**Background**
Public-safety teams and event operators need a radio relay or sensor held in the air for days, where no mast can be put up. They need a tethered multi-rotor drone that draws its power from the ground, carries a heavy payload and travels in ordinary cases.

**Goals**
- Carry a 5 kg payload at 50 m, for up to 50 hours without landing.
- If ground power fails, land under control with at least two minutes of flight left. If it can no longer fly, it must not fall freely on people below.
- Work from a pad 2.6 m across. Stand no more than 550 mm high.
- Break down without tools into pieces no longer than 800 mm.
- Show red lamps to port and green to starboard, which can be switched off.

**Constraints**
- Volume: 80 a year.
- Take-off mass with the 5 kg payload, without tether: 18 kg at most.
- Tether: 400 V DC, 2,200 W at most, with data on the same pair, ending in a two-pole M16 plug. Its weight and the wind can pull with 60 N, up to 35° from vertical.
- Payload mount: four M4 bolts, 98 x 50 mm apart. The usual payload is a 1.1 kg mesh radio that takes 40 W at 20 to 60 V and an Ethernet link.
- Structure: 60 N of thrust at any rotor, and a landing with twice the weight on two feet.
- Environment: outdoors, IP54, up to 45 °C.
- The maker is a small drone workshop that assembles by hand. A metal mould pays only for small pieces needed in hundreds a year.

The designer's answer:

**What the brief asks in numbers**

My mass budget is 11.1 kg with the radio. Adding up the pieces in aluminium gives nearer 12.5 kg, an estimate still to be weighed, so I size for that. Without the radio and with 5 kg aboard it is 16.4 kg, or 161 N. A 60 N tether pull at 35° adds 49 N downward, so the gust case is 210 N.

**1. Six rotors**

A four-rotor craft on the 2.6 m pad could swing propellers of about 1.05 m and hover on less power. But one dead motor leaves it a single opposite pair, at 80 N each. With six, I ease off the rotor opposite the dead one and four carry 161 / 4 = 40 N each. Against a peak of about 45 N that is marginal, and with the tether it is too much for the front rotors, so a parachute rated for 18 kg backs it up.

The propellers sweep 800 mm. The closest rotor axes are 860 mm apart, which leaves about 50 mm between discs once their lean is counted. The body is longer than wide, so the corner arms leave at 64° from the side arms.

**2. Hover power and motors**

Each rotor lifts 26.8 N on average. Ideal power at 15 °C is 6 x 26.8 N x 4.66 m/s = 0.75 kW. At an assumed 40% from tether to air, hover takes about 1.88 kW, or 1.88 kW x (18 / 16.4)^1.5 = 2.16 kW at 18 kg with tether. Propellers of 720 mm on shorter arms would take 2.05 kW without tether, and about 0.8 kg of it would use up the 2,200 W.

- Direct drive needs no gearbox. The motor gives 100 rpm/V, so 60 / (2π x 100) = 0.095 N m/A: 1.4 N m at 15 A and 2 N m at 21 A. The controller is rated 30 A.
- The front rotors, nearest the payload, need an estimated 1.25 N m for 29 N, and 1.4 N m at 18 kg with tether. Peak torque then gives about 45 N, above the 35 N average of the gust case and below the 60 N structural load.
- Each motor leans 3° sideways, alternately. The side thrust, 26.8 N x sin 3° x 0.86 m = 1.2 N m, adds about as much yaw torque as blade drag does.

**3. Folding blades on plain pivots**

At 3,200 rpm a blade pulls 0.062 kg x 0.175 m x (335 rad/s)² = 1.2 kN, which straightens it without a latch. The eye's net section, 14 x 6.2 mm, sees 14 MPa. A steel sleeve seated in the hub and top plate takes the pull, so the M4 bolt only clamps.

**4. Plug-in arms**

Hinged arms would stay attached, but each hinge would need a latch free of play for 41 N m, and its wires would flex at every fold. I choose arms that plug in.

- A 26 mm spigot slides into the socket, and a hand-turned M42 x 1.5 collar draws its flange home. A blind-mate connector joins power and signals.
- The key sits on opposite sides for the two rotation senses, and a long pin in the plug stops an arm that is turned over, so an arm can't go into a socket of the wrong sense.
- The carbon tube is 30 x 28 mm. At the ferrule's end, 60 N x 652 mm / 639 mm³ = 61 MPa. The spigot's O-ring groove is weaker: if it carried the whole moment, 60 N x 676 mm / 418 mm³ = 97 MPa, a fifth of 7075's yield of about 500 MPa. Fatigue at the groove's corners is still to be worked out.

**5. Two plates with the arm brackets between them**

A single 2 mm plate would have to bend: 42 N m on a tab 44 mm wide gives about 1,430 MPa, and it fails. Two plates 42 mm apart turn that moment into a push and a pull of 1 kN. Each bracket is one piece with its socket, held by eight M4 screws.

Both plates are 2 mm 7075. Carbon laminate would be lighter, but the lower plate also takes heat from the distribution board through a gap pad.

**6. Tether pull and landing loads**

- The tether hangs from a fork below the battery, so its link swings clear to 70°, twice the tether's 35°. The post passes through the bottom wall of a square-tube beam under the lower plate and is screwed up against its top wall.
- Each leg leans 23.5°. Twice the weight on two feet is 161 N each. At the socket's mouth that makes 161 N x 118 mm = 19 N m, or 216 MPa in the 12 x 10 mm carbon tube. The tube itself stands in the socket's bore, so the ferrule's thread isn't bent.

**7. Power that survives a lost tether**

Two 24 A converters make a 50 V bus and share the load by droop. At 97% they lose 2,200 W x 0.03 = 66 W to a finned sink in a fan-blown cross duct, kept apart from the electronics.

A 12-cell, 3.3 Ah battery joins the bus through an ideal diode: 44.4 V x 3.3 Ah = 147 Wh. At 80% use and the 2.16 kW of hover with tether that is 3.3 minutes. With the cells down to 3 V it draws 2,160 W / 36 V = 60 A, at which a 60 A fuse could blow in flight, so the battery's protection and fuse, the ideal diode, the shunt and the motor cut-off are rated 80 A. In that time 60 A warms the AWG10 leads by about 70 K, and their silicone bears 200 °C. The XT90 plug is sold for 90 A. The safety switch and the parachute's trigger both open the motor cut-off without software.

**8. Covers that lift off without undoing the arm sockets**

The shell's six notches are open to its rim, and gasketed panels on the sockets fill them. The cap snaps into the parachute's mouth and lets go at an estimated 45 N, well under the ejector's 250 N spring.

**9. Payload on gel bushes**

Four bushes of 12 N/mm sag 1 mm under 5 kg and bounce at 16 Hz, half the rotors' 33 Hz or so in hover. With only the radio aboard, about 1.2 kg on 48 N/mm would bounce at 32 Hz, right at the hover speed. So the radio has a payload plate of its own on bushes of 3 N/mm, which halve that to 16 Hz. They can't serve both payloads: 5 kg would sag 49 N / 12 N/mm = 4 mm, and there are 3 mm of gel under the plate. The two plates are alike but for their bushes. The model shows the radio's, and the one for 5 kg comes in the case. Supply and Ethernet leave through two M8 sockets.

**Making**

- Shell, belly and cap: vacuum-formed ASA, as injection moulds this large don't pay at 80 a year. Their walls have 3° of draft or more.
- Duct, tail housing, lugs and sleeves: printed ASA.
- Plates, lids and trays: laser-cut aluminium, kept flat.
- Spigots, collars, leg sockets and ferrules: turned aluminium. Brackets are turned, then milled; motor housings are milled.
- Blades: injection-moulded PA6-GF30, 480 of each hand a year. Feet: moulded EPDM, 320 a year.
- Bought: motor windings and magnets, 6901 bearings, controllers, converters, battery, parachute, avionics, and carbon tubes ground and drilled to order.

**Cables**

- 400 V wires wear orange sleeve and reach the converters by way of a board under a guard.
- Each arm carries two AWG16 power wires and four fine wires inside its tube, held off the wall by three foam bungs.

**Assembly and service**

1. Bolt the brackets, leg blocks, heat sink and anchor to the lower plate; add converters, duct and distribution board.
2. Fit the upper plate with its avionics, then the parachute.
3. Put the panels on the sockets and lower the shell over them.
4. Screw on the belly; fit tether link, tail housing and cap.
5. Screw in the legs, then fit battery and payload.
6. Plug in the finished arms and bolt on the propellers. These stay on for transport, with their blades folded along the arm.

The battery comes off with two thumb screws. The duct unscrews from below once the belly is off.

**Check against the brief**

- 5 kg at 50 m within 2,200 W: missed at 45 °C by estimate, otherwise to be tested, and the weakest point. Hover takes 2.16 kW at 18 kg with tether, and the battery covers gusts, not days. Thinner air at 45 °C makes that 2.16 kW x (318 / 288)^0.5 = 2.27 kW, so craft and tether must come down to 17.6 kg, or over 41% must reach the air. A lasting 60 N pull takes 1.88 kW x (210 / 161)^1.5 = 2.8 kW; the buyer must say how long it can last. Peak thrust is only 45 N, against 18 kg x 9.81 / 4 = 44 N with one motor dead, and about 46 N in front, so flying on with the tether needs stronger motors; this and the assumed 40% must be measured on a thrust stand first.
- 50 hours: to be tested.
- Two minutes after power loss: to be tested. The energy lasts 3.3 minutes with tether, and the battery's circuit is rated above the 60 A that the end of it draws. The test must also show how warm the plug and leads get.
- No free fall: parachute fitted; to be tested. Its 18 kg rating leaves 1.6 kg for tether. The least height at which it opens in time must be worked out.
- Pad 2.6 m: met, 2.53 m over the corner rotors' tips.
- Height 550 mm: met, about 501 mm at the highest sweep of a blade.
- Pieces under 800 mm without tools: met. An arm is 761 mm long, and its collar turns by hand.
- Mass 18 kg: not shown. The 16.4 kg estimate leaves under a tenth, so every piece must be weighed before release.
- Lamps: met. There are three under each motor, switched from the distribution board. A port arm also fits a starboard socket of the same sense, where a red lamp would mislead. So each lamp is a two-lead LED behind a clear window, red with the current one way and green the other, and the wires to the starboard sockets are crossed.
- Tether and payload interfaces: met, if the buyer's M16 plug is push-pull like the inlet, which must be asked. The inlet bears 10 A against 2,200 W / 400 V = 5.5 A, with data on the same pair. The payload gets four M4 threads 98 x 50 mm apart, Ethernet, and 36 to 50 V.
- Thrust, landing and tether loads: to be tested on the complete joints. The leg tube, at 216 MPa, is the most highly stressed piece worked out here.
- IP54 and 45 °C: to be tested.
- Vibration: the radio and a 5 kg payload each bounce at 16 Hz on the bushes of their own plate, half the rotors' speed in hover.

design.py (build123d, millimetres) builds the pieces and their assembly, and ends with product, the parts list, where each made piece names the folder of its shop programs. Its other words: bodies: what moves as one, the first standing still; joins: how the copies of a body hold; joints: a tree, each at 0 in the pose drawn; cables: drawn only; order: each copy with the way it comes from, and how far; show: about six seconds of the product at work; carries: the load of its use; yearly: how many are made in a year; spec: the ratings, loads, sizes and flows of such a product; drives: what moves each axis; tools: tool points with their payload; balances: it walks, flies, swims or balances; harnesses: wires and cables with their ends, holds and runs, cut to length. Part 1 of 4:

FILE: design.py
"""Tethered heavy-lift hexacopter: formed shell on a two-plate frame, six plug-in arms, folding propellers, radio payload."""
import functools
import itertools
import math

from build123d import *


# ---- Skeleton. The nose points to -y; arms count anticlockwise from +x.
ROOT_Z, DIHEDRAL, CANT, ARM_LENGTH = 353, 4, 3, 689
SIDE_ROOT, CORNER_X, CORNER_Y, CORNER_AZIMUTH = 171, 135, 131, 64
ROOT_PLAN = [(SIDE_ROOT, 0, 0), (CORNER_X, CORNER_Y, CORNER_AZIMUTH), (-CORNER_X, CORNER_Y, 180 - CORNER_AZIMUTH),
             (-SIDE_ROOT, 0, 180), (-CORNER_X, -CORNER_Y, 180 + CORNER_AZIMUTH), (CORNER_X, -CORNER_Y, -CORNER_AZIMUTH)]
PROPELLER_POSE = [(90, 13, -8), (165, 12, -24), (14, -14, 32), (90, -15, 9), (38, -12, 22), (142, 13, -23)]  # hub from +x, each blade from radial
LEG_X, LEG_Y, LEG_Z, LEG_TILT, LEG_AZIMUTH, LEG_SCREW_TURN = 107, 102, 305, 23.5, 37, 150
QUADRANTS = [(1, 1), (-1, 1), (-1, -1), (1, -1)]

# ---- Shell and cap. A plan lists x, y and the draft of the wall that starts there.
WALL, RIM_Z, ROOF_FOOT = 1.5, 322, 300
HULL = [(-77, -215, 3), (77, -215, 4), (110, -146, 4), (128, -70, 4), (128, 100, 4), (110, 146, 4),
        (79, 222, 9), (-79, 222, 4), (-110, 146, 4), (-128, 100, 4), (-128, -70, 4), (-110, -146, 4)]  # no tuck under the nose
ROOF = [(-230, 122, 366, 6), (-185, 123, 402, 4.5), (-140, 126, 428, 3.4), (-70, 134, 450, 3.5),
        (10, 137, 459, 3.6), (90, 137, 457, 3.6), (165, 133, 450, 3.9), (240, 128, 439, 4.4)]  # y, half width, crown, fullness
SPONSON = [(90, -112, 5), (160, -112, 9), (160, 60, 5), (90, 60, 0)]
SPONSON_ROOF = [((150, 0, 381), (0.3, 0, 1))]
EAR = [(95, 18, 5), (163, 18, 5), (163, 104, 4), (95, 137, 0)]
EAR_ROOF = [((133, 100, 440), (0.6, -0.2, 1)), ((133, 100, 440), (-0.6, -0.2, 1))]
SIDE_BOSS, CORNER_BOSS, BOSS_HALF = (30, 12), (35, 33), 33  # height over the arm's axis, corner radius
NOTCH_HALF, NOTCH_TOP, NOTCH_R, NOTCH_GAP, PANEL_LAP, PANEL_BACK = 25, 22.5, 20, 0.3, 3.5, 1.2  # the shell lifts off over the arm sockets
SHELL_LUG, LUG_LEANS = (14, 16, 9), (4, 9)  # one end suits the steep walls, the other the leaning ones
LUG_WALLS = [(HULL, 0, 112), (HULL, 1, 50), (SPONSON, 1, 46), (EAR, 1, 48), (HULL, 5, 40), (HULL, 6, 49)]  # plan, wall, place along it
CAP_PLAN = [(28, -126, 31), (60, 60, 150), (56, 195, 20)]  # x, y, corner radius
CAP_LIP = [(30, 195, 8), (20, 213, 14)]  # stands out over the tail, for the fingers
CAP_GAP, CAP_LAP, CAP_SEAL = 2, 7, 3
CAP_FINGERS, FINGER, FINGER_ARC, FINGER_BARB = 3, 3.6, 44, 0.55
FOAM, FOAM_GAP, THICK_FOAM, THICK_FOAM_GAP = 1.5, 1.05, 5, 3.5  # gaskets, free and squeezed

# ---- Belly
BELLY_Z, KEEL_Z, CHIN_Z = 319.5, 277, 306
BRIM_Z, KEEL_FLOOR = 319.15, 1.2  # the formed sheet stays thicker in the brim and thins at the keel
KEEL = [(-75, -84, 12), (75, -84, 20), (128, -55, 27), (128, 80, 20), (75, 98, 12), (-75, 98, 20), (-128, 80, 27), (-128, -55, 20)]
CHIN = [(-60, -195, 12), (60, -195, 12), (83, -158, 12), (83, -50, 0), (-83, -50, 12), (-83, -158, 12)]
LEG_PAD_R, LEG_PAD_FLARE, LEG_HOLE = 24, 35, 23
VENT_X, VENT_SIZE, SCREEN = 118, (10, 54), (32, 66)
DRAIN_AT, POST_HOLE = (85, 63), 14
TAIL_SCREWS = [(side * 54, y) for y in (127, 163) for side in (1, -1)]
TAIL_FRONT, TAIL_END, TAIL_R, TAIL_Z, TAIL_FLOOR = 62, 215, 47, BRIM_Z - 132, 2
BATTERY_Y, BATTERY_SIZE, BOX_Z, BOX_TOP, BOX_SCREW_X, BATTERY_PLUG_Y = 23, (146, 68, 60), 211.7, KEEL_Z - 0.1, 88, -5
BATTERY_CORNER = 7
GUIDES, GUIDE_D, GUIDE_HOLE, GUIDE_LENGTH = [(82, 0.5), (-82, 0.5)], 8, 8.5, 20
ALTIMETER_AT, TAIL_BOSS_AT, TAIL_BOSS, SWITCH_SCREWS = (20, 88), (144, 232), (16, 30, 2.5), [(0, 11), (0, -11)]

# ---- Frame
PLATE, LOWER_Z, UPPER_Z = 2, 329, 373
LOWER_TOP, DECK_Z = LOWER_Z + PLATE, UPPER_Z + PLATE
BRACKET_FRONT, BRACKET_FLOOR, BRACKET_BACK, BRACKET_WIDTH, BRACKET_HEIGHT = -4, -22, -26, 34, 45
BRACKET_WAIST, CHANNEL, CHANNEL_R = 15, 19, 4.2
BRACKET_SCREWS = [(x, y) for x in (-10, -20.5) for y in (-13, 13)]
RECEPTACLE_D, RECEPTACLE_SCREW_Y, RECEPTACLE_TAIL, RECEPTACLE_GAP = 18, 12.5, -32, 0.4
LEG_BOSS, LEG_BLOCK_R, LEG_BLOCK_X, LEG_FLANGE, LEG_FLANGE_RIM, LEG_FLANGE_GRIP, LEG_SEAT = 27.4, 14, -3, 7, 5.5, 4, -WALL - 0.2
SPACER, BOARD_SPACER, SPACER_TAP, UNIT_TAP = 8, 10, 6.5, 7
ANCHOR_Y, BEAM, BEAM_WALL, BEAM_LENGTH, BEAM_BOLT_X = -24, 15, 1.5, 216, 100
LOOP_D, LOOP_R, LOOP_Z, LOOP_TOP, LOOP_BEND, LOOP_SLOPE = 4, 26, 96, 208, 8, 20  # it hangs out below the payload
POST_D, POST_Z, POST_TAP, FORK_WIDTH, FORK_DEPTH, FORK_SLEEVE, BEAM_ACCESS = 11, 197, 8, 6, 24, 6, 8.5
POST_LENGTH, FORK_PIN_Z = LOWER_Z - BEAM_WALL - POST_Z, LOOP_TOP - (LOOP_D + FORK_SLEEVE) / 2
DUCT_Y, DUCT_WIDTH, DUCT_WALL = 38, 64, 1.6
FAN_X, FAN_Z, FAN_PITCH, FAN_DEPTH, FAN_WALL = 72.5, 305, 32, 20, 4
DUCT_SCREWS, DUCT_EAR = [(sx * 95, DUCT_Y + sy * 37) for sx, sy in QUADRANTS], 5
SINK_LENGTH, SINK_WIDTH, SINK_BASE, FIN, FIN_HEIGHT, FIN_PITCH, FINS = 132, 65, 4, 0.25, 44, 3, 20
SINK_SCREWS = [(sx * 50, sy * 35) for sx, sy in QUADRANTS]
CONVERTER_X, CONVERTER, CONVERTER_PAD = 32, (61, 58, 12.7), 0.2
CONVERTER_SCREWS = [(sx * 25.4, sy * 24.15) for sx, sy in QUADRANTS]  # DOSA half brick
CHUTE_Y, CHUTE_R, CHUTE_BORE, CHUTE_Z, CHUTE_TOP = 145, 40, 38.5, 225, 436
CHUTE_SCREWS, CHUTE_POST, CHUTE_POST_TAP, ALTIMETER_WAY = [(sx * 47, sy * 11) for sx, sy in QUADRANTS], 8, 8.5, (28.5, 111)
INLET_AT, FAN_WAY, GROMMET_HOLE, HOOD_Y, HOOD = (-56, 195), (77.5, 22), 8, 20, (40, 14, 10)
# Bridges for cable ties, as name: (x, y, the way the bundle runs); each has a twin on the other side.
LOWER_TIES = {"front": (84, -101, 30), "side": (116, -31, 90), "rear": (84, -8, 90), "tether": (76, 130, 90)}
UPPER_TIES = {"network": (36, -87, 0), "radio": (104, -4, 0), "altimeter": (44, 70, 90)}

# ---- Boards and avionics
BOARD, BOARD_R = 1.6, 4
POWER_BOARD, POWER_BOARD_Y, POWER_BOARD_Z, BOARD_PAD, BOARD_PAD_Y = (96, 164), -102, LOWER_TOP + BOARD_SPACER, (44, 20, 11), -88
POWER_BOARD_HOLES = [(side * x, y) for x, y in [(42, 67), (34, 11.5), (42, -36)] for side in (1, -1)]
ARM_OUTLETS = [(1, 25), (1, 55), (-1, 55), (-1, 25), (-1, -6), (1, -6)]  # side of the board, and place along it
PILOT_PINS = ["+5V", "+5V", *[f"PWM{n}" for n in range(1, 7)], "LAMP_ON", "BUS_VOLTS", "BAT_VOLTS", "AMPS", "CHARGE_OFF", "GND", "GND"]
INPUT_BOARD, INPUT_BOARD_Y, INPUT_BOARD_Z = (96, 52), 70, DECK_Z + SPACER
GUARD_HEIGHT, GUARD_WALL, GUARD_FOOT = 16.4, 1.2, 2
GUARD_WINDOWS = [((-30.5, 11), (15, 8)), ((0, -22.5), (8, 9))]  # round the tether's and the modem's plugs
INPUT_BOARD_HOLES = [(sx * 43, sy * 21) for sx, sy in QUADRANTS]
BATTERY_WIRES, SOCKET_PEGS = [(-7, 62), (7, 62)], [(43.6, -8), (-43.6, -8)]
PILOT_Y, DAMPER_HEIGHT, STUD, PILOT_TRAY = -18, 12, 6, (72, 84)
DAMPERS = [(sx * 30, sy * 34) for sx, sy in QUADRANTS]
MAST_HEIGHT, MASTS, RECEIVER_YS, CATCH_Y = 55, [(side * 18, y) for y in (-80, 36) for side in (1, -1)], (-48, 6), -92
MAST_TOP = DECK_Z + MAST_HEIGHT + PLATE
# Cased units: size, screw pitch along y, and JST GH sockets as name: (face, place along it, ways).
UNITS = {
    "Flight controller": ((50, 84, 16), 64, {"power": ("-y", 0, len(PILOT_PINS)), "gnss 1": ("+x", -30, 4), "serial": ("+x", 8, 3), "radio 1": ("+x", 20, 4), "altimeter": ("+x", 32, 4),
                                             "radio 2": ("-x", 8, 4), "gnss 2": ("-x", 24, 4), "parachute": ("+y", 0, 3), "compass": ("+y", 10, 4)}),
    "Companion computer": ((50, 64, 20), 44, {"power": ("-y", 8, 2), "network": ("-y", -14, 4), "serial": ("+y", -8, 3)}),
    "Network switch": ((50, 56, 14), 36, {"power": ("-y", 0, 2), "payload": ("-y", -14, 4), "computer": ("-y", 14, 4), "modem": ("+y", 0, 6)}),
    "Tether modem": ((44, 40, 12), 22, {"network": ("-y", 0, 6), "line": ("+y", -10, 2)}),
    "Backup radio": ((24, 50, 12), 30, {"serial": ("-y", 0, 4)}),
    "Satellite receiver": ((44, 44, 9), 30, {"serial": ("+x", 0, 4)}),
    "Altimeter": ((22, 40, 16), 32, {"serial": ("-x", 0, 4)}),
    "Compass": ((24, 30, 9), 20, {"serial": ("-y", 5.5, 4)}),
}
FACES = {"+x": (1, 0), "-x": (-1, 0), "+y": (0, 1), "-y": (0, -1)}

# ---- Payload
PAYLOAD_Y, PAYLOAD_DROP, PAYLOAD_SPACER, RADIO_PAD = -135, 40, 35, 4
BUSH_D, BUSH_HOLE, BUSH_BORE, BUSH_UNDER, BUSH_LENGTH, BUSH_WASHER = 12, 9, 6, 3, 9, 1
PAYLOAD_Z = LOWER_Z - PAYLOAD_DROP - PLATE
PAYLOAD_POSTS = [(sx * 54, sy * 42) for sx, sy in QUADRANTS]
RADIO_SEAT, RADIO_BOLTS, CARRIER_WINDOW = -41, [(sx * 49, sy * 25) for sx, sy in QUADRANTS], (-40, 40, -26, 25)
PAYLOAD_SOCKET_X, RADIO_HALF, WHIP_Y, WHIP_Z, GLAND_Y, GLAND_Z = 68, 75, -34, -34, -10, -12
PAYLOAD_SOCKET, PAYLOAD_PLUG_REACH, PAYLOAD_PLUG_DEPTH = 22, 14, 6

# ---- Arm coupling. Profiles are (radius, distance out from the boss)
COLLAR_THREAD, COLLAR_PITCH, COLLAR_SCREW_R, KEY_U, CROSS_SCREW_U = 42, 1.5, 24, -8, 32
SPIGOT_TIP, FLANGE_U, TUBE_U, TUBE_LENGTH, TUBE_R, COLLAR_CAP = -18, 22, 25, 615, 15, 2.5
KEYWAY_WIDTH, KEYWAY_FLOOR, KEY_HOLE, COLLAR_U, THREAD_U = 4.1, 11.4, 3.97, 10.1, 12.5
PLUG_SLOT = (4, 2)  # width and depth, across the spigot's tip
BUNG, BUNG_US = 8, (160, 320, 480)
SOCKET_OUT = [(21, BRACKET_FRONT), (21, 0.8), (15.5, 0.8), (15.5, 8.5), (21, 8.5), (21, 10), (19.9, 10), (19.9, THREAD_U), (21, THREAD_U), (21, 18), (20, 19)]
SOCKET_IN = [(13, BRACKET_FLOOR), (13, 17.5), (13.6, 19)]
SLEEVE_OUT, SLEEVE_IN = [(24, 0.1), (24, 9.2), (23.5, 9.7)], [(21.5, 0.1), (21.1, 0.5), (21.1, 9.7)]
SPIGOT_OUT = [(12.4, SPIGOT_TIP), (12.98, -17), (12.98, 12), (11.8, 12), (11.8, 14), (12.98, 14), (12.98, 19), (19.5, 19), (19.5, FLANGE_U),
              (TUBE_R, FLANGE_U), (TUBE_R, TUBE_U), (13.9, TUBE_U), (13.9, 61), (13.3, 62)]
SPIGOT_IN = [(10.4, SPIGOT_TIP), (10, -17.6), (10, -3), (10.7, -2), (10.7, 36), (12.5, 39), (12.5, 62)]
COLLAR_OUT = [(26, COLLAR_U), (27, COLLAR_U + 1), (27, FLANGE_U)]
COLLAR_IN = [(22.1, COLLAR_U), (21.68, COLLAR_U + 0.8), (21.68, 13), (21, 13), (21, FLANGE_U)]  # a plain skirt runs ahead of the thread, onto the O-ring
FERRULE_OUT, FERRULE_IN = [(17, 27), (17, 36.4), (16.4, 37)], [(15.05, 27), (15.05, 36.7), (15.35, 37)]

# ---- Motor pod. Heights are from the arm's axis.
POD_R, POD_HALF, POD_CHAMFER, CHAMFER_GAP = 44, 13, 6.5, 28
NECK_X, TUBE_END, CLAMP_END, CLAMP_X, CLAMP_R, CLAMP_BORE = -46, -49, -70, -97, 17.5, 30.05
LUG_XS, LUG_Y, LUG_R, LUG_HEIGHT, CLAMP_SLIT, TUBE_PIN_X = (-90, -77), 19.5, 3.75, 6, 0.4, -84
ROOM_R, ROOM_Z, CEILING_R, CEILING_Z, LID_R, LID_Z, LID = 42.6, 6, 38.8, 9.5, 43, -10.5, 1
LEDGE, LEDGE_R, LEDGE_Z, LID_DRAIN, ROOF_POCKET, GUTTER_X, GUTTER, OUTLET_Z = 2.5, 41, -8, (-37, 0), 2, 2, 3, 11
LID_SCREW_R, LAMP_X, LAMP_SCREW_Y, LAMP_Z, LED_X, LED_PITCH = 38.3, 28, 22, -3, 31, 6
PHASE_X, PHASE_SLOT, WIRE_BORE, MOTOR_SCREW_R, MOTOR_PILOT = 26.5, (14, 6), 18, 18, 28
CONTROLLER_X, CONTROLLER, CONTROLLER_SCREW_Y, CONTROLLER_BASE, THERMAL_PAD = -4, (34, 34, 9.5), 22, 2.5, 0.5
CARRIER_OUT = [(13.6, 11.5), (13.98, 11.9), (13.98, POD_HALF), (34, POD_HALF), (34, 14), (33.5, 14.5), (23, 14.5), (23, 21), (21.98, 21), (21.98, 30.5),
               (21.5, 31), (14.5, 31), (14.5, 33)]
CARRIER_IN = [(12.4, 11.5), (12.01, 12.2), (12.01, 22), (10.5, 22), (10.5, 27), (12.01, 27), (12.01, 32.5), (12.3, 33)]  # seats of two 6901 bearings
BEARING_ZS, STATOR_Z, STATOR_R, STACK, SLOTS, POLES = (16, 27), 21, 40, 10, 36, 42
BELL_R, RING_BORE, RING_Z, RING_TOP, BELL_Z, HUB_Z = 43.5, 42.3, 17, 36.5, 34.5, 43
BELL_OUT = [(7.6, 33), (7.6, BELL_Z), (41.9, BELL_Z), (42.27, 34.9), (42.27, RING_TOP), (BELL_R, RING_TOP), (BELL_R, 38), (42.5, 39), (13, 39), (13, HUB_Z)]
BELL_IN = [(6, 33), (6, 42.5), (6.4, HUB_Z)]
BELL_POCKET, BELL_RIBS = 3.2, 6
JOURNAL, PRESS_SEAT = 11.98 / 2, 12.04 / 2  # room for retaining compound in the bearings, tight in the bell
SHAFT_OUT = [(5.6, 12.5), (JOURNAL, 13.2), (JOURNAL, 14.4), (5.75, 14.4), (5.75, 15.5), (JOURNAL, 15.5), (JOURNAL, 33), (PRESS_SEAT, 33.2), (PRESS_SEAT, HUB_Z),
             (6.98, HUB_Z), (6.98, 45), (6.5, 45.5)]  # DIN 471 groove
SHAFT_BORE, SHAFT_BORE_END = 9, 41  # blind, so that no rain runs down it

# ---- Propeller, 31.5 x 12 inch
HUB_TOP, HUB_PLATE_Z, HUB_PLATE, HUB_R, HUB_END_R, HUB_SCREW_R, HUB_PILOT = 52, 63, 3, 18, 10, 10, 14
HUB_POST, HUB_HOLE = 7, 8
PIVOT, PIVOT_D, NUT_POCKET, BLADE_WASHER, BLADE_ROOT, BLADE_EYE_R, BLADE_EDGE = 30, 8, 6, 2, 6.2, 11, 0.9
PIVOT_PILOT, PILOT_LENGTH, WAVE_GAP = 6, 2.6, 0.8
BLADE_Z = HUB_TOP + WAVE_GAP + BLADE_WASHER + BLADE_ROOT / 2
BLADE_FOLD = (-106, 122)  # from radial, back and forward, until the blade meets the hub
# Distance from the pivot, leading edge across and up, chord, pitch angle, thickness
BLADE = [(5.5, 9, 0, 18, 0, 5.6), (14, 10.5, 0.1, 24, 3, 5.6), (24, 13, 1.8, 33, 11, 5.3), (44, 16, 5, 51, 21, 4.5), (78, 19, 7, 67, 20, 3.9),
         (125, 19, 7.5, 64, 16, 3.6), (188, 17, 8, 55, 12, 3.1), (256, 14, 8.5, 45, 9.5, 2.6), (310, 11, 9, 38, 8, 2.2), (338, 9, 9, 34, 7, 2),
         (351, 6, 8, 29, 7, 2), (361, -1, 2.5, 19, 6, 2), (370, -11, -5, 7, 5, 1.6)]

# ---- Leg. Profiles are (radius, distance down the leg)
LEG_THREAD, LEG_STUD, LEG_LOCK_Z, LEG_PIN_Z, LEG_STOP_Z, LEG_TUBE_Z, LEG_R = 10, 14, 18.5, 45, 20.5, 22, 6
LEG_FLATS, LEG_FLATS_Z = 22, 22  # for a spanner
LEG_SOCKET_OUT = [(6, -15), (7, -14), (7, -4.7), (5.9, -4.7), (5.9, LEG_SEAT), (11, LEG_SEAT), (11, 1.1), (17, 1.1), (17, 4), (13.5, 13), (13.5, 15), (11.5, 15), (11.5, 22),
                  (12.5, 22), (12.5, 25), (10.5, 25), (10.5, 27), (12, 27), (12, 30), (9, 34)]
LEG_SOCKET_IN = [(6.02, LEG_STOP_Z), (6.02, 33.5), (6.5, 34)]  # the tube itself stands in this bore, so the ferrule's thread isn't bent
LEG_NECK_R = 4  # behind the ferrule's thread; the lock screw's tip bears on it
LEG_FERRULE_OUT = [(4, 6), (5, 7), (5, 16.5), (LEG_NECK_R, 16.5), (LEG_NECK_R, LEG_STOP_Z), (5.9, LEG_STOP_Z), (5.9, LEG_TUBE_Z), (4.95, LEG_TUBE_Z), (4.95, 60), (4.4, 61)]
FOOT = [(0, 0), (6, -0.5), (11, -3), (14, -11), (14, -13), (12.6, -13.5), (12.4, -17), (11.2, -17.5), (11, -21), (9.8, -21.5), (9.6, -25), (8.4, -25.5), (8.2, -28),
        (6.4, -28), (5.7, -27), (5.7, -7), (0, -7)]
FOOT_SOLE = 7

# ---- Depths of blind threads and seats
BRACKET_TAP, RECEPTACLE_TAP, COLLAR_TAP, POD_TAP, CARRIER_TAP, LEG_BLOCK_TAP, LEG_SOCKET_TAP, PILOT_DEPTH = 7.5, 4.5, 6.5, 6, 8, 15.6, 17, 1.8
RECEPTACLE_HOLE = RECEPTACLE_D + 0.05  # bored with the spigot's seat, it centres the receptacle

PITCHES = {2.5: 0.45, 3: 0.5, 4: 0.7, 5: 0.8, 10: 1.5, 14: 1.5}
CLEARANCE = {2.5: 2.9, 3: 3.4, 4: 4.5, 5: 5.5}
UP, DOWN = (Align.CENTER, Align.CENTER, Align.MIN), (Align.CENTER, Align.CENTER, Align.MAX)


def sin(degrees):
    return math.sin(math.radians(degrees))


def cos(degrees):
    return math.cos(math.radians(degrees))


def tan(degrees):
    return math.tan(math.radians(degrees))


def circle_of(radius, count, start=0):
    return [(radius * cos(start + 360 * k / count), radius * sin(start + 360 * k / count)) for k in range(count)]


def point(frame, x=0, y=0, z=0):
    return tuple((frame * Pos(x, y, z)).position)


def way(frame, x=0, y=0, z=0):
    return tuple(Vector(point(frame, x, y, z)) - frame.position)


# ---- Frames that place the pieces
FLIP, AXIAL = Rot(180, 0, 0), Rot(0, 90, 0)
SENSES = [1, -1] * 3  # 1: anticlockwise from above
STATIONS = [Pos(x, y) * Rot(0, 0, azimuth) for x, y, azimuth in ROOT_PLAN]
ROOTS = [station * Pos(0, 0, ROOT_Z) * Rot(0, -DIHEDRAL, 0) for station in STATIONS]
BOSS_FACES = [root * Plane.YZ.location for root in ROOTS]  # Z is the arm's axis, Y is up
ARMS = [root * Rot(sense * CANT, 0, 0) for root, sense in zip(ROOTS, SENSES)]
KEYED = [root * Rot(90 - 90 * sense, 0, 0) * AXIAL for root, sense in zip(ROOTS, SENSES)]  # the key changes sides with the rotor's sense
PODS = [arm * Pos(ARM_LENGTH, 0, 0) for arm in ARMS]
HUBS = [pod * Rot(0, 0, pose[0] - plan[2]) for pod, pose, plan in zip(PODS, PROPELLER_POSE, ROOT_PLAN)]
PIVOTS = [hub * Rot(0, 0, turn) * Pos(PIVOT, 0, 0) for hub in HUBS for turn in (0, 180)]
FOLDS = [fold for pose in PROPELLER_POSE for fold in pose[1:]]
BLADES = [pivot * Pos(0, 0, BLADE_Z) * Rot(0, 0, fold) for pivot, fold in zip(PIVOTS, FOLDS)]
HIPS = [Pos(sx * LEG_X, sy * LEG_Y, LEG_Z) * Rot(0, 0, sy * (90 - sx * (90 - LEG_AZIMUTH))) for sx, sy in QUADRANTS]
SPLAY = Rot(0, 180 - LEG_TILT, 0)
LEGS = [hip * SPLAY * Rot(0, 0, sx * sy * LEG_SCREW_TURN) for hip, (sx, sy) in zip(HIPS, QUADRANTS)]
LEG_LENGTH = LEG_Z / cos(LEG_TILT) - max(z + r * tan(LEG_TILT) for r, z in FOOT)
LEG_TUBE_LENGTH = LEG_LENGTH - FOOT_SOLE - LEG_TUBE_Z
SIDES = [Rot(0, 0, 0), Rot(0, 0, 180)]
FAN_SEATS = [Pos(0, DUCT_Y, FAN_Z) * side * Pos(FAN_X, 0, 0) * AXIAL for side in SIDES]
FANS = [Pos(x, DUCT_Y, FAN_Z) * AXIAL for x in (FAN_X, -FAN_X - FAN_DEPTH)]  # both blow toward +x
FAN_SCREWS = [(-FAN_PITCH / 2, side * FAN_PITCH / 2) for side in (1, -1)]
KEEL_HALF, KEEL_LEAN = KEEL[2][0], KEEL[2][2]
VENTS = [Pos(0, DUCT_Y, 0) * side * Pos(VENT_X, 0, BELLY_Z - (KEEL_HALF - VENT_X) / tan(KEEL_LEAN)) * Rot(0, 90 + KEEL_LEAN, 0) for side in SIDES]
SCREENS = [vent * Pos(0, 0, 0.2) for vent in VENTS]
MOUTHS = [vent * Pos(-WALL / tan(KEEL_LEAN), 0, -WALL) for vent in VENTS]  # the vents, on the belly's inside
SWITCH = Plane.YZ.offset(TAIL_R + TAIL_BOSS[2]).location * Pos(*TAIL_BOSS_AT)
CONVERTERS = [Pos(side * CONVERTER_X, DUCT_Y, LOWER_Z + CONVERTER_PAD) for side in (1, -1)]
CARRIER = Pos(0, PAYLOAD_Y, PAYLOAD_Z)
RADIO = CARRIER * Pos(0, 0, -RADIO_PAD)
PAYLOAD_SOCKETS = [Pos(0, PAYLOAD_Y, LOWER_Z) * side * Pos(PAYLOAD_SOCKET_X, 0, 0) for side in SIDES]
PAYLOAD_PLUGS = [socket * Pos(0, 0, -PAYLOAD_SOCKET) * Rot(0, 0, -65) for socket in PAYLOAD_SOCKETS]
GLANDS = [Pos(RADIO_HALF + 1.5, -26, GLAND_Z), Pos(-RADIO_HALF - 3, GLAND_Y, GLAND_Z) * AXIAL * FLIP]  # Z is the way out
UNIT_PLACES = {
    "Flight controller": [Pos(0, PILOT_Y, DECK_Z + DAMPER_HEIGHT + PLATE)],
    "Companion computer": [Pos(84, -58, DECK_Z)],
    "Network switch": [Pos(-84, -60, DECK_Z)],
    "Tether modem": [Pos(-84, 27, DECK_Z)],
    "Backup radio": [Pos(side * 132, 68, DECK_Z) for side in (1, -1)],
    "Satellite receiver": [Pos(0, y, MAST_TOP) * side for y, side in zip(RECEIVER_YS, SIDES)],
    "Altimeter": [Pos(*ALTIMETER_AT, TAIL_Z + TAIL_FLOOR)],
    "Compass": [Pos(66, 140, DECK_Z + MAST_HEIGHT)],  # high in the tail, 190 from the battery's leads
}
DECK_UNITS = ["Companion computer", "Network switch", "Tether modem", "Backup radio"]
FRAME_SCREWS = [point(station, *screw)[:2] for station in STATIONS for screw in BRACKET_SCREWS]
SIDE_SCREWS = [point(STATIONS[k], *screw)[:2] for k in (0, 3) for screw in BRACKET_SCREWS]
HIP_SCREWS = [screw for screw in FRAME_SCREWS if screw not in SIDE_SCREWS]  # these also hold the leg blocks
LUGS = [(x, side * LUG_Y) for x in LUG_XS for side in (1, -1)]
MOTOR_SCREWS, HUB_SCREWS, COLLAR_SCREWS = circle_of(MOTOR_SCREW_R, 4, 45), circle_of(HUB_SCREW_R, 4, 45), circle_of(COLLAR_SCREW_R, 4, 25)
LID_SCREWS, LAMP_SCREWS = circle_of(LID_SCREW_R, 3), [(LAMP_X, side * LAMP_SCREW_Y) for side in (1, -1)]
CONTROLLER_SCREWS = [(CONTROLLER_X, side * CONTROLLER_SCREW_Y) for side in (1, -1)]


def unit_screws(*names):
    return [point(place, 0, side * UNITS[name][1] / 2, -PLATE) for name in names for place in UNIT_PLACES[name] for side in (1, -1)]


def shifted(points, y):
    return [(px, py + y) for px, py in points]


def both_sides(half):
    """A closed outline from its right half, front to back."""
    return [*half, *[(-x, *rest) for x, *rest in reversed(half)]]


def lug_places(plan, k, along):
    """A lug on the lower plate, with one end against wall k of a plan, and its twin on the other side."""
    (x0, y0, lean), (x1, y1, _) = plan[k], plan[k + 1]
    outward = math.degrees(math.atan2(x0 - x1, y1 - y0))
    inset = (LOWER_TOP - RIM_Z) * tan(lean) + WALL / cos(lean) + 0.2 + SHELL_LUG[0] / 2
    x, y, _ = point(Pos(x0, y0) * Rot(0, 0, outward), -inset, along)
    turn = outward + 180 * (lean == LUG_LEANS[1])
    return [Pos(x, y, LOWER_TOP) * Rot(0, 0, turn), Pos(-x, y, LOWER_TOP) * Rot(0, 0, 180 - turn)]


SHELL_LUGS = [place for wall in LUG_WALLS for place in lug_places(*wall)]
BELLY_SCREWS = [point(place)[:2] for place in SHELL_LUGS]


# ================================================================ Shared features
def turned(outside, inside=()):
    """A profile revolved about Z; without an inside it is solid."""
    back = list(reversed(inside)) or [(0, z) for r, z in (outside[-1], outside[0]) if r]
    with BuildPart() as piece:
        with BuildSketch(Plane.XZ):
            Polygon(*outside, *back, align=None)
        revolve(axis=Axis.Z)
    return piece.part


@functools.cache
def ring(outer_d, inner_d, height):
    with BuildPart() as piece:
        with BuildSketch():
            Circle(outer_d / 2)
            Circle(inner_d / 2, mode=Mode.SUBTRACT)
        extrude(amount=height)
    return piece.part


def drill_depth(d, depth):
    return depth + 2 * PITCHES[d]


@functools.cache
def tapped(d, depth):
    """A blind tapped hole down from z = 0, with its core hole and drill point."""
    core, deep = (d - PITCHES[d]) / 2, drill_depth(d, depth)
    return turned([(0, -deep - core / tan(59)), (core, -deep), (core, -depth), (d / 2, -depth), (d / 2, 1)])


def rounded(corners):
    """A polygon of (x, y, corner radius)."""
    with BuildSketch() as outline:
        Polygon(*[corner[:2] for corner in corners], align=None)
        for x, y, radius in corners:
            fillet(outline.vertices().sort_by_distance((x, y, 0))[0], radius)
    return outline.sketch


def discs(*sets):
    """Circles, given as (diameter, centres)."""
    with BuildSketch() as holes:
        for d, centres in sets:
            with Locations(*[centre[:2] for centre in centres]):
                Circle(d / 2)
    return holes.sketch


def windows(*boxes, radius=5):
    """Rounded openings (x0, x1, y0, y1); those off the centre line stand on both sides."""
    with BuildSketch() as openings:
        for x0, x1, y0, y1 in boxes:
            with Locations(*{(side * (x0 + x1) / 2, (y0 + y1) / 2) for side in (1, -1)}):
                RectangleRounded(x1 - x0, y1 - y0, radius)
    return openings.sketch


def faceted(plan, lids, wall, level=RIM_Z, up=1, radius=0):
    """A lump with drafted walls on a plan, closed by lids (point, normal), and set in all round by wall."""
    sides = [((x0, y0, level), Vector(y1 - y0, x0 - x1).normalized() + Vector(0, 0, up * tan(lean))) for (x0, y0, lean), (x1, y1, _) in zip(plan, plan[1:] + plan[:1])]
    with BuildPart() as lump:
        with Locations((0, 0, level + up * 92)):
            Box(600, 600, 210)
        for origin, normal in sides + lids:
            split(bisect_by=Plane(origin, z_dir=normal).offset(-wall), keep=Keep.BOTTOM)
        if radius:
            fillet(lump.edges() - lump.faces().sort_by(Axis.Z)[::up][0].edges(), radius - wall)
    return lump.part


# ================================================================ Skin
@functools.cache
def roof(wall):
    """The vault from nose to tail, set in by wall."""
    rays = [(cos(angle), sin(angle)) for angle in range(0, 181, 15)]
    with BuildPart() as vault:
        for k, (y, half, crown, full) in enumerate(ROOF):
            before, after = ROOF[max(k - 1, 0)], ROOF[min(k + 1, len(ROOF) - 1)]
            rise = crown - ROOF_FOOT - wall * math.hypot(1, (after[2] - before[2]) / (after[0] - before[0]))
            reach = [(abs(c) ** full + abs(s) ** full) ** (-1 / full) for c, s in rays]
            arch = [Vector((half - 0.8 * wall) * c * r, ROOF_FOOT + rise * s * r) for (c, s), r in zip(rays, reach)]
            with BuildSketch(Plane.XZ.offset(-y)):
                with BuildLine():
                    add(Edge.make_spline(arch, parameters=list(range(len(arch)))))
                    Line(arch[-1], arch[0])
                make_face()
        loft()
    return vault.part


def arm_boss(top, corner, wall):
    with BuildPart() as boss:
        for u in (-wall, -62):
            grow = -0.06 * u - wall
            with BuildSketch(Plane.YZ.offset(u)) as arch:
                Polygon(*both_sides([(BOSS_HALF + 5 + grow, -44), (BOSS_HALF + grow, top + grow)]), align=None)
                fillet(arch.vertices().group_by(Axis.Y)[-1], corner + grow)
        loft(ruled=True)
        fillet(boss.faces().sort_by(Axis.X)[-1].edges().sort_by(Axis.Z)[1:], 5 - wall)
    return boss.part


@functools.cache
def upper_skin(wall):
    """The shell as one solid, set in by wall: hull, sponsons, antenna ears and six arm bosses."""
    with BuildPart() as skin:
        add(faceted(HULL, [], wall))
        fillet([edge for edge in skin.edges() if abs(edge.tangent_at(0).Z) > 0.5], 16 - wall)
        add(roof(wall), mode=Mode.INTERSECT)
        fillet(skin.faces().sort_by(Axis.Z)[-1].edges(), 9 - wall)
        flanks = [faceted(SPONSON, SPONSON_ROOF, wall, radius=8), faceted(EAR, EAR_ROOF, wall, radius=6)]
        bosses = [root * arm_boss(*(CORNER_BOSS if k % 3 else SIDE_BOSS), wall) for k, root in enumerate(ROOTS)]
        add([*flanks, *[flank.mirror(Plane.YZ) for flank in flanks], *bosses])
    return skin.part


def cap_outline(inset=0):
    with BuildSketch() as outline:
        add(rounded(both_sides(CAP_PLAN)))
        if inset:
            offset(amount=-inset)
    return outline.sketch


def notch(margin=0):
    """The shell's notch round an arm socket, seen along the arm; it is open to the rim."""
    with BuildSketch() as outline:
        with Locations((0, NOTCH_TOP + margin)):
            RectangleRounded(2 * (NOTCH_HALF + margin), 90, NOTCH_R + margin, align=(Align.CENTER, Align.MAX))
    return outline.sketch


def make_shell():
    with BuildPart() as shell:
        add(upper_skin(0))
        add(upper_skin(WALL), mode=Mode.SUBTRACT)
        split(bisect_by=Plane.XY.offset(RIM_Z))
        for face in BOSS_FACES:
            extrude(face * Pos(0, 0, -6) * notch(), amount=12, mode=Mode.SUBTRACT)
        with BuildSketch(Plane.XY.offset(DECK_Z)):  # hatch under the cap
            add(cap_outline(CAP_LAP))
        extrude(amount=100, mode=Mode.SUBTRACT)
    return shell.part


@functools.cache
def make_shell_lug():
    """Bonded inside the shell. One screw draws belly, spacer, lower plate and lug together, which sets the squeeze of the seam."""
    length, width, height = SHELL_LUG
    with BuildPart() as lug:
        with BuildSketch(Plane.XZ):
            Polygon((-length / 2, 0), (length / 2, 0), *[(side * (length / 2 - height * tan(lean)), height) for side, lean in zip((1, -1), LUG_LEANS)], align=None)
        extrude(amount=width / 2, both=True)
        Hole(2)
    return lug.part


@functools.cache
def make_socket_panel():
    """Stays on the arm socket and fills the shell's notch; the shell's draft wedges a gasket onto its flange."""
    with BuildPart() as panel:
        extrude(notch(-NOTCH_GAP), amount=-WALL - FOAM_GAP)
        extrude(Pos(0, 0, -WALL - FOAM_GAP) * notch(PANEL_LAP), amount=-PANEL_BACK)
        Hole(SLEEVE_IN[-1][0])
        split(bisect_by=Plane(BOSS_FACES[0].inverse() * Pos(0, 0, RIM_Z)))
    return panel.part


@functools.cache
def make_socket_gasket():
    with BuildPart() as gasket:
        extrude(notch(PANEL_LAP) - notch(), amount=FOAM)
        split(bisect_by=Plane.ZX.offset(RIM_Z + 0.2 - ROOT_Z))
    return gasket.part


def cap_blank():
    return rounded(both_sides(CAP_PLAN + CAP_LIP))


def roof_layer(outline, low, high):
    """What lies within an outline, from low to high above the roof."""
    with BuildPart() as layer:
        with BuildSketch(Plane.XY.offset(DECK_Z)):
            add(outline)
        extrude(amount=100)
        add(roof(-high), mode=Mode.INTERSECT)
        add(roof(-low), mode=Mode.SUBTRACT)
    return layer.part


def make_cap():
    return roof_layer(cap_blank(), CAP_GAP, CAP_GAP + WALL)


def make_cap_seal():
    """Narrow and very soft: it lifts the cap with 14 N, 6 of them at the nose."""
    return roof_layer(cap_outline(1) - cap_outline(1 + CAP_SEAL), 0, CAP_SEAL)


def chute_groove(shy=0):
    """The groove in the parachute's mouth, or the barb that lies shy of its floor: (radius, height over the mouth), with flanks of 45 degrees."""
    return [(CHUTE_BORE - 1, -11.2), (CHUTE_BORE + 0.7 - shy, -9.5 - shy), (CHUTE_BORE + 0.7 - shy, -8.5 + shy), (CHUTE_BORE - 1, -6.8)]


LANYARD_HOLES = circle_of(5, 2)


def make_cap_plug():
    """Bonded under the cap. Three fingers, which lie along the printed layers, click into the parachute's mouth and let go at about 45 N."""
    r, slot = CHUTE_BORE - 0.3, 1.4
    with BuildPart() as plug:
        add(turned([(r - 0.6, -12), (r, -11.4), (r, -3), (r - 5.4, -3), (r - 5.4, 4), (r - 3, 7), (r - 3, 30)], [(0, -12), (0, -10.4), (r - 7.4, -10.4), (r - 7.4, 30)]))
        for k in range(CAP_FINGERS):
            turn = 360 * k / CAP_FINGERS
            with BuildSketch(Plane.XZ.rotated((0, 0, turn + 2))):
                Polygon(*chute_groove(0.7 - FINGER_BARB), align=None)
            revolve(axis=Axis.Z, revolution_arc=5)
            with BuildSketch(Plane.XY.rotated((0, 0, turn)).offset(-12)):
                SlotArc(Edge.make_circle(r - FINGER - slot / 2, start_angle=0, end_angle=FINGER_ARC), slot)
                with Locations((r, 0)):
                    Rectangle(2 * FINGER + slot + 0.4, slot + 0.2)
            extrude(amount=9, mode=Mode.SUBTRACT)
        extrude(discs((2.5, LANYARD_HOLES)), amount=-12, mode=Mode.SUBTRACT)
        add(Pos(0, -CHUTE_Y, -CHUTE_TOP - 0.1) * roof(-CAP_GAP), mode=Mode.INTERSECT)
    return plug.part


def make_cap_post():
    """Bonded under the cap's nose."""
    with BuildPart() as post:
        add(turned([(2.6, -6.6), (3.6, -3.7), (3.6, -3), (3, -2.7), (3, 1.5), (8, 7.5), (8, 25)]))
        add(Pos(0, -CATCH_Y, -MAST_TOP - 0.1) * roof(-CAP_GAP), mode=Mode.INTERSECT)
    return post.part


@functools.cache
def rim_outline(inset):
    """The shell's rim in plan."""
    half = BOSS_HALF + 4.5 - inset
    side, rear, front = STATIONS[0], STATIONS[1], STATIONS[5]
    face, flank = 2 - inset, SPONSON[1][0] - inset
    corners = [(HULL[1][0] - 0.6 * inset, HULL[1][1] + inset, 15 - inset), (*point(front, face, -29 - 0.4 * inset)[:2], 4), (*point(front, face, half)[:2], 4),
               (flank, -95, 4), (flank, -half, 3.5), (*point(side, face, -half)[:2], 4), (*point(side, face, half)[:2], 4), (flank + 3, half, 3.5), (flank + 3, 101, 4),
               (*point(rear, face, -half)[:2], 4), (*point(rear, face, 29 + 0.4 * inset)[:2], 4), (HULL[6][0] - 0.6 * inset, HULL[6][1] - inset, 15 - inset)]
    return rounded(both_sides(corners))


def leg_pad(wall):
    with BuildPart() as pad:
        radius = LEG_PAD_R - 1.2 * wall / cos(LEG_PAD_FLARE)  # the sheet gathers on the flank and thins over the edge
        add(turned([(radius + 40 * tan(LEG_PAD_FLARE), -40), (radius + wall * tan(LEG_PAD_FLARE), -wall)]))
        fillet(pad.edges().sort_by(Axis.Z)[-1], 5 - 2 * wall)
    return pad.part


@functools.cache
def lower_skin(wall):
    """The belly as one solid under a slab, set in by wall: keel, payload chin and four leg pads."""
    with BuildPart() as skin:
        with Locations((0, 0, BELLY_Z + wall if wall else BRIM_Z)):
            Box(380, 480, 30, align=UP)
        keel_z = KEEL_Z - max(0, wall - KEEL_FLOOR)
        lumps = [faceted(plan, [((0, 0, z), (0, 0, -1))], wall, BELLY_Z, -1, radius) for plan, z, radius in ((KEEL, keel_z, 8), (CHIN, CHIN_Z, 5))]
        add([*lumps, *[leg * leg_pad(wall) for leg in LEGS]])
        split(bisect_by=Plane.XY.offset(BELLY_Z + wall + 20), keep=Keep.BOTTOM)
    return skin.part


BELLY_HOLES = [(CLEARANCE[3], BELLY_SCREWS + TAIL_SCREWS), (CLEARANCE[4], both_sides([(BOX_SCREW_X, BATTERY_Y), DRAIN_AT])), (GUIDE_HOLE + 0.5, GUIDES)]


def belly_openings():
    with BuildSketch() as openings:
        add(discs((10, shifted(PAYLOAD_POSTS, PAYLOAD_Y)), (13, [point(socket) for socket in PAYLOAD_SOCKETS]), (20, [INLET_AT]), (POST_HOLE, [(0, ANCHOR_Y)])))
        add(windows((-CHUTE_R - 3, CHUTE_R + 3, CHUTE_Y - CHUTE_R - 3, CHUTE_Y + CHUTE_R + 3), radius=12))
        add(windows((VENT_X - VENT_SIZE[0] / 2, VENT_X + VENT_SIZE[0] / 2, DUCT_Y - VENT_SIZE[1] / 2, DUCT_Y + VENT_SIZE[1] / 2), radius=4.2))
        add(windows((-13, 13, BATTERY_PLUG_Y - 7, BATTERY_PLUG_Y + 7), radius=3.2))
    return openings.sketch


def make_belly():
    with BuildPart() as belly:
        add(lower_skin(0))
        add(lower_skin(WALL), mode=Mode.SUBTRACT)
        with BuildSketch(Plane.XY.offset(KEEL_Z - 5)):
            add(rim_outline(0))
            add(belly_openings(), mode=Mode.SUBTRACT)
            add(discs(*BELLY_HOLES), mode=Mode.SUBTRACT)
        extrude(amount=60, mode=Mode.INTERSECT)
        with Locations(*LEGS):
            Cylinder(LEG_HOLE / 2, 8, mode=Mode.SUBTRACT)
    return belly.part


def make_belly_gasket():
    with BuildPart() as gasket:
        with BuildSketch():
            add(rim_outline(0))
            add(rim_outline(5.5), mode=Mode.SUBTRACT)
        extrude(amount=FOAM)
    return gasket.part


@functools.cache
def make_chin_seal():
    """Closes the belly round two payload spacers and a socket."""
    x, y = PAYLOAD_POSTS[0]
    with BuildPart() as seal:
        with BuildSketch():
            add(rounded([(x - 8, -y - 8, 6), (x + 7, -y - 8, 8), (PAYLOAD_SOCKET_X + 8, 0, 30), (x + 7, y + 8, 8), (x - 8, y + 8, 6)]))
            add(discs((6.1, [(x, y), (x, -y)]), (9.1, [(PAYLOAD_SOCKET_X, 0)])), mode=Mode.SUBTRACT)
        extrude(amount=FOAM)
    return seal.part


def make_tail_seal():
    """Closes the belly round the parachute and the tether inlet."""
    with BuildPart() as seal:
        with BuildSketch():
            add(windows((-CHUTE_R - 8, CHUTE_R + 8, CHUTE_Y - CHUTE_R - 8, CHUTE_Y + CHUTE_R + 8), radius=8))
            add(discs((36, [INLET_AT])))
            add(discs((2 * CHUTE_R - 1, [(0, CHUTE_Y)]), (17, [INLET_AT]), (11, [ALTIMETER_WAY])), mode=Mode.SUBTRACT)
        extrude(amount=FOAM)
    return seal.part


def vent_outline(margin=0):
    with BuildSketch() as outline:
        RectangleRounded(VENT_SIZE[0] / sin(KEEL_LEAN) + 2 * margin, VENT_SIZE[1] + 2 * margin, 4 + margin)
    return outline.sketch


@functools.cache
def make_vent_gasket():
    """Between the duct's mouth and the belly."""
    with BuildPart() as gasket:
        extrude(vent_outline(4.5) - vent_outline(), amount=THICK_FOAM)
    return gasket.part


@functools.cache
def make_vent_screen():
    with BuildPart() as screen:
        with BuildSketch():
            RectangleRounded(*SCREEN, 3)
            with GridLocations(3, 28, 8, 2):
                SlotOverall(26, 2, rotation=90, mode=Mode.SUBTRACT)
        extrude(amount=0.5)
    return screen.part


def battery_outline():
    with BuildSketch() as outline:
        Rectangle(*BATTERY_SIZE[:2])
        chamfer(outline.vertices(), BATTERY_CORNER)
    return outline.sketch


def box_outline(margin=0):
    """The room round the battery, grown by margin."""
    with BuildSketch() as outline:
        add(battery_outline())
        offset(amount=0.4 + margin)
    return outline.sketch


def make_box_gasket():
    with BuildPart() as gasket:
        extrude(box_outline(4) - box_outline(0.3), amount=FOAM)
    return gasket.part


def make_battery_box():
    """The battery is bonded into it, and is changed with it. Two pointed pins find the keel before the plug does; its ears stop there, and set the gasket's squeeze."""
    height, guides = BOX_TOP - BOX_Z, shifted(GUIDES, -BATTERY_Y)
    with BuildPart() as box:
        extrude(box_outline(WALL), amount=height)
        chamfer(box.edges().group_by(Axis.Z)[0], 0.8)
        with BuildSketch(Plane.XY.offset(height)):
            RectangleRounded(2 * BOX_SCREW_X + 14, 24, 5)
            add(windows((-guides[0][0] - 6, guides[0][0] + 6, guides[0][1] - 6, 0)))
            add(box_outline(4))
            add(discs((CLEARANCE[4], [(BOX_SCREW_X, 0), (-BOX_SCREW_X, 0)])), mode=Mode.SUBTRACT)
        extrude(amount=-4)
        with BuildSketch(Plane.XZ.offset(9.5), Plane.XZ.offset(-12)):  # gussets under the ears
            Polygon(*both_sides([(BATTERY_SIZE[0] / 2, height - 19), (BOX_SCREW_X, height - 4)]), align=None)
        extrude(amount=2.5)
        extrude(Pos(0, 0, WALL) * box_outline(), amount=height, mode=Mode.SUBTRACT)
        extrude(Pos(0, 0, height) * box_outline(4.3), amount=-FOAM_GAP, mode=Mode.SUBTRACT)
        with Locations(*[(x, y, height) for x, y in guides]):
            add(turned([(GUIDE_D / 2, 0), (GUIDE_D / 2, GUIDE_LENGTH - 8), (0.8, GUIDE_LENGTH)]))
    return box.part


def tail_outline(inset):
    with BuildSketch() as outline:
        with Locations((0, TAIL_END - TAIL_R)):
            Circle(TAIL_R - inset)
            Rectangle(2 * (TAIL_R - inset), TAIL_END - TAIL_R - TAIL_FRONT - inset, align=(Align.CENTER, Align.MAX))
        fillet(outline.vertices().group_by(Axis.Y)[0], 5 - inset)
    return outline.sketch


def make_tail_housing():
    """Covers the foot of the parachute and carries the altimeter and the safety switch; its front steps down under the keel."""
    height, step = BRIM_Z - TAIL_Z, KEEL_Z - TAIL_Z - 0.6
    with BuildPart() as housing:
        extrude(tail_outline(0), amount=height)
        chamfer(housing.edges().group_by(Axis.Z)[0], 1)
        with BuildSketch(Plane.XY.offset(height)):
            with Locations(*[(0, y) for x, y in TAIL_SCREWS[::2]]):
                SlotCenterToCenter(2 * TAIL_SCREWS[0][0], 11)
            add(discs((CLEARANCE[3], TAIL_SCREWS)), mode=Mode.SUBTRACT)
        extrude(amount=-3)
        extrude(Pos(0, 0, TAIL_FLOOR) * tail_outline(1.3), amount=height, mode=Mode.SUBTRACT)
        with BuildSketch(Plane.XZ.offset(8 - TAIL_SCREWS[0][1])):  # the wall is thicker behind the ears
            for side in (1, -1):
                Polygon(*[(side * (TAIL_R - x), height - z) for x, z in [(1, 24), (1, 0), (3.2, 0), (3.2, 8)]][::side], align=None)
        extrude(amount=TAIL_END - TAIL_R - TAIL_SCREWS[0][1] + 8, dir=(0, 1, 0))
        with BuildSketch(Pos(0, 0, -TAIL_Z) * SWITCH):  # seat of the safety switch
            RectangleRounded(*TAIL_BOSS[:2], 3)
        extrude(amount=-TAIL_BOSS[2])
        extrude(Pos(0, 0, -TAIL_Z) * SWITCH * discs((2.3, SWITCH_SCREWS), (7, [(0, 0)])), amount=-5, mode=Mode.SUBTRACT)
        with BuildSketch(Plane.YZ):
            Polygon((0, step), (KEEL[4][1] - 8, step), (KEEL[4][1] + 1.5, height + 1), (0, height + 1), align=None)
        extrude(amount=2 * TAIL_R, both=True, mode=Mode.SUBTRACT)
        with BuildSketch():
            add(discs((17, [ALTIMETER_AT]), (CLEARANCE[3], unit_screws("Altimeter"))))
            with Locations((0, 116), (0, TAIL_END - TAIL_R)):  # drain slots
                SlotOverall(56, 3)
        extrude(amount=TAIL_FLOOR, mode=Mode.SUBTRACT)
    return housing.part


# ================================================================ Frame
def plate_tab(station, half, reach=-5):
    """The two outer corners of a plate over an arm bracket."""
    return [(*point(station, reach, side * half)[:2], 2) for side in (-1, 1)]


def tie_slots(ties):
    with BuildSketch() as slots:
        with Locations(*[Pos(side * x, y) * Rot(0, 0, side * angle) for x, y, angle in ties.values() for side in (1, -1)]):
            with Locations((0, 3), (0, -3)):
                SlotOverall(5.5, 2.2)
    return slots.sketch


BOARD_POSTS, INPUT_POSTS, COMPASS_POSTS = shifted(POWER_BOARD_HOLES, POWER_BOARD_Y), shifted(INPUT_BOARD_HOLES, INPUT_BOARD_Y), unit_screws("Compass")
ANCHOR_HOLES, CHUTE_POSTS = both_sides([(BEAM_BOLT_X, ANCHOR_Y)]), shifted(CHUTE_SCREWS, CHUTE_Y)

def make_lower_plate():
    front, side, rear = (plate_tab(STATIONS[k], 22, -3) for k in (5, 0, 1))
    with BuildPart() as plate:
        with BuildSketch():
            add(rounded(both_sides([(62, -205, 6), (100, -140, 6), *front, (146, -98, 8), (146, -22, 6), *side, (146, 22, 6), (146, 98, 8), *rear, (100, 140, 6), (70, 210, 6)])))
            for place in SHELL_LUGS:  # tabs under the shell's lugs
                with Locations(Pos(point(place)[:2]) * Rot(0, 0, math.degrees(math.atan2(place.position.Y, place.position.X))) * Pos(-5, 0)):
                    SlotCenterToCenter(10, 11)
            add(discs((CLEARANCE[4], FRAME_SCREWS + ANCHOR_HOLES + CHUTE_POSTS + shifted(PAYLOAD_POSTS, PAYLOAD_Y)), (CLEARANCE[5], [(0, ANCHOR_Y)]),
                      (CLEARANCE[3], DUCT_SCREWS + shifted(SINK_SCREWS, DUCT_Y) + BELLY_SCREWS + TAIL_SCREWS + BOARD_POSTS), (16.2, [INLET_AT]),
                      (8.2, [point(socket) for socket in PAYLOAD_SOCKETS]), (GROMMET_HOLE, both_sides([FAN_WAY])),
                      (2 * CHUTE_R + 2, [(0, CHUTE_Y)]), (14, [ALTIMETER_WAY]), (22, [(54, 188)])), mode=Mode.SUBTRACT)
            add(windows((-64, 64, DUCT_Y - 30, DUCT_Y + 30), (-12, 12, BATTERY_PLUG_Y - 11, BATTERY_PLUG_Y + 4), radius=2), mode=Mode.SUBTRACT)
            add(windows((-44, 44, -196, -148), (-26, 26, -138, -104), (-26, 26, -72, -44), (36, 132, -78, -42), (104, 132, -12, 76), (-84, 84, 80, 93), (22, 72, -15, -2),
                        (36, 58, -130, -102), (44, 84, 102, 117), (-36, 36, 192, 204.5), radius=6), mode=Mode.SUBTRACT)
            add(tie_slots(LOWER_TIES), mode=Mode.SUBTRACT)
        extrude(amount=PLATE)
    return plate.part


DECK_STUDS = MASTS + shifted(DAMPERS, PILOT_Y) + INPUT_POSTS


def make_upper_plate():
    front, side, rear = (plate_tab(STATIONS[k], 19, -5.8) for k in (5, 0, 1))
    with BuildPart() as plate:
        with BuildSketch():
            add(rounded(both_sides([(56, -156, 10), (*point(STATIONS[5], -26, -19)[:2], 5), *front, (*point(STATIONS[5], -40, 19)[:2], 10), (138, -19, 6), *side, (144, 19, 6),
                                    (*point(STATIONS[1], -20, -19)[:2], 10), *rear, (*point(STATIONS[1], -26, 19)[:2], 5), (44, 193, 10)])))
            add(discs((CLEARANCE[4], FRAME_SCREWS + CHUTE_POSTS), (CLEARANCE[3], unit_screws(*DECK_UNITS) + DECK_STUDS + COMPASS_POSTS),
                      (2 * CHUTE_R + 1, [(0, CHUTE_Y)])), mode=Mode.SUBTRACT)
            add(rounded(both_sides([(50, -146, 6), (96, -108, 5), (88, -94, 5)])), mode=Mode.SUBTRACT)
            add(windows((-22, 22, -70, 26), (-34, 34, 48, 92), (54, 112, 52, 92), (40, 72, -82, -14), (96, 126, -78, -16), (40, 72, 4, 40), (96, 130, 8, 38),
                        (42, 94, 101, 118), radius=6), mode=Mode.SUBTRACT)
            add(tie_slots(UPPER_TIES), mode=Mode.SUBTRACT)
        extrude(amount=PLATE)
    return plate.part


LEVEL = Rot(0, DIHEDRAL, 0) * Pos(0, 0, -ROOT_Z)  # the plates' frame, seen from an arm's root


def bracket_section():
    with BuildSketch() as section:
        Rectangle(BRACKET_WIDTH, BRACKET_HEIGHT)
        with Locations(*circle_of(BRACKET_WAIST + 10, 2, 90)):
            RectangleRounded(CHANNEL, 20, CHANNEL_R, mode=Mode.SUBTRACT)
    return section.sketch


@functools.cache
def make_arm_bracket():
    """The arm's threaded socket and its block in one piece, held between the plates by eight screws. X is the arm's axis; the key pin goes in on either side."""
    with BuildPart() as bracket:
        extrude(Plane.YZ.offset(BRACKET_BACK) * bracket_section(), amount=BRACKET_FRONT - BRACKET_BACK)
        split(bisect_by=Plane(LEVEL).offset(LOWER_TOP))
        split(bisect_by=Plane(LEVEL).offset(UPPER_Z), keep=Keep.BOTTOM)
        add(AXIAL * turned(SOCKET_OUT))
        add(AXIAL * turned([(RECEPTACLE_HOLE / 2, BRACKET_BACK), (RECEPTACLE_HOLE / 2, BRACKET_FLOOR), *SOCKET_IN]), mode=Mode.SUBTRACT)
        add(AXIAL * cross_hole(KEY_HOLE, KEY_U), mode=Mode.SUBTRACT)
        with Locations(*[LEVEL * Pos(x, y, UPPER_Z) for x, y in BRACKET_SCREWS], *[LEVEL * Pos(x, y, LOWER_TOP) * FLIP for x, y in BRACKET_SCREWS]):
            add(tapped(4, BRACKET_TAP), mode=Mode.SUBTRACT)
        with Locations(*[AXIAL * Pos(x, y, BRACKET_BACK) * FLIP for x, y in circle_of(RECEPTACLE_SCREW_Y, 2, 90)]):
            add(tapped(3, RECEPTACLE_TAP), mode=Mode.SUBTRACT)
    return bracket.part


HIP_TO_BRACKET = (Pos(0, 0, -LEG_Z) * HIPS[0]).inverse() * STATIONS[1]
LEG_BLOCK_SCREWS = [point(HIP_TO_BRACKET, *screw)[:2] for screw in BRACKET_SCREWS]


def leg_flange():
    """From the leg's boss to the four screws of the arm bracket beside it."""
    (front, right), _, _, (back, left) = BRACKET_SCREWS
    rim, boss = LEG_FLANGE_RIM, Vector(LEG_BLOCK_X, 0)
    corners = [Vector(point(HIP_TO_BRACKET, x, y)[:2]) for x, y in [(back - rim, right - rim), (front + rim, right - rim), (front + rim, left + rim)]]
    tangents = [boss + (corner - boss).normalized().rotate(Axis.Z, side * math.degrees(math.acos(LEG_BLOCK_R / (corner - boss).length))) * LEG_BLOCK_R
                for corner, side in ((corners[0], -1), (corners[-1], 1))]
    with BuildSketch() as flange:
        with BuildLine():
            FilletPolyline(tangents[0], *corners, tangents[1], radius=rim - 0.5)
            ThreePointArc(tangents[1], boss - Vector(LEG_BLOCK_R, 0), tangents[0])
        make_face()
    return flange.sketch


@functools.cache
def make_leg_block():
    """Its flange leads the leg's moment into the arm bracket, and so into both plates."""
    top = Pos(0, 0, LOWER_Z - LEG_Z)
    with BuildPart() as block:
        extrude(top * discs((LEG_BOSS, [(LEG_BLOCK_X, 0)])), amount=-40)
        split(bisect_by=Plane(SPLAY).offset(LEG_SEAT), keep=Keep.BOTTOM)
        extrude(top * leg_flange(), amount=LEG_FLANGE, dir=(0, 0, -1))
        with Locations(SPLAY * Pos(0, 0, LEG_SEAT)):
            add(tapped(LEG_STUD, LEG_BLOCK_TAP), mode=Mode.SUBTRACT)
        with Locations(*[top * Pos(x, y, -LEG_FLANGE) * FLIP for x, y in LEG_BLOCK_SCREWS]):
            CounterBoreHole(CLEARANCE[4] / 2, 4, LEG_FLANGE - LEG_FLANGE_GRIP)
    return block.part


@functools.cache
def make_mirrored_leg_block():
    with BuildPart() as block:
        add(make_leg_block())
        mirror(about=Plane.XZ, mode=Mode.REPLACE)
    return block.part


def make_anchor_beam():
    with BuildPart() as beam:
        with BuildSketch(Plane.YZ):
            Rectangle(BEAM, BEAM)
            Rectangle(BEAM - 2 * BEAM_WALL, BEAM - 2 * BEAM_WALL, mode=Mode.SUBTRACT)
        extrude(amount=BEAM_LENGTH / 2, both=True)
        ends = circle_of(BEAM_BOLT_X, 2)
        extrude(discs((CLEARANCE[4], ends), (CLEARANCE[5], [(0, 0)])), amount=BEAM, mode=Mode.SUBTRACT)
        extrude(discs((BEAM_ACCESS, ends), (POST_D, [(0, 0)])), amount=-BEAM, mode=Mode.SUBTRACT)  # the bolts' heads pass, and bear on the top wall
    return beam.part


POST_OUT = [(POST_D / 2 - 1, 0), (POST_D / 2 - 0.02, 1), (POST_D / 2 - 0.02, POST_LENGTH - 0.5), (POST_D / 2 - 0.5, POST_LENGTH)]


def make_anchor_post():
    """Held in both walls of the beam; its deep, round-roofed fork carries the tether loop below the battery, so that it swings 70 degrees every way."""
    with BuildPart() as post:
        add(turned(POST_OUT))
        with BuildSketch(Plane.YZ):
            SlotOverall(2 * FORK_DEPTH, FORK_WIDTH, rotation=90)
        extrude(amount=POST_D, both=True, mode=Mode.SUBTRACT)
        add(cross_hole(4.1, FORK_PIN_Z - POST_Z), mode=Mode.SUBTRACT)
        with Locations((0, 0, POST_LENGTH)):
            add(tapped(5, POST_TAP), mode=Mode.SUBTRACT)
    return post.part


LOOP_SHOULDER, LOOP_SEAM = (LOOP_R - LOOP_BEND) / cos(LOOP_SLOPE), 0.1
LOOP_LEG = LOOP_TOP - LOOP_Z - LOOP_R - LOOP_BEND - LOOP_SHOULDER * sin(LOOP_SLOPE)
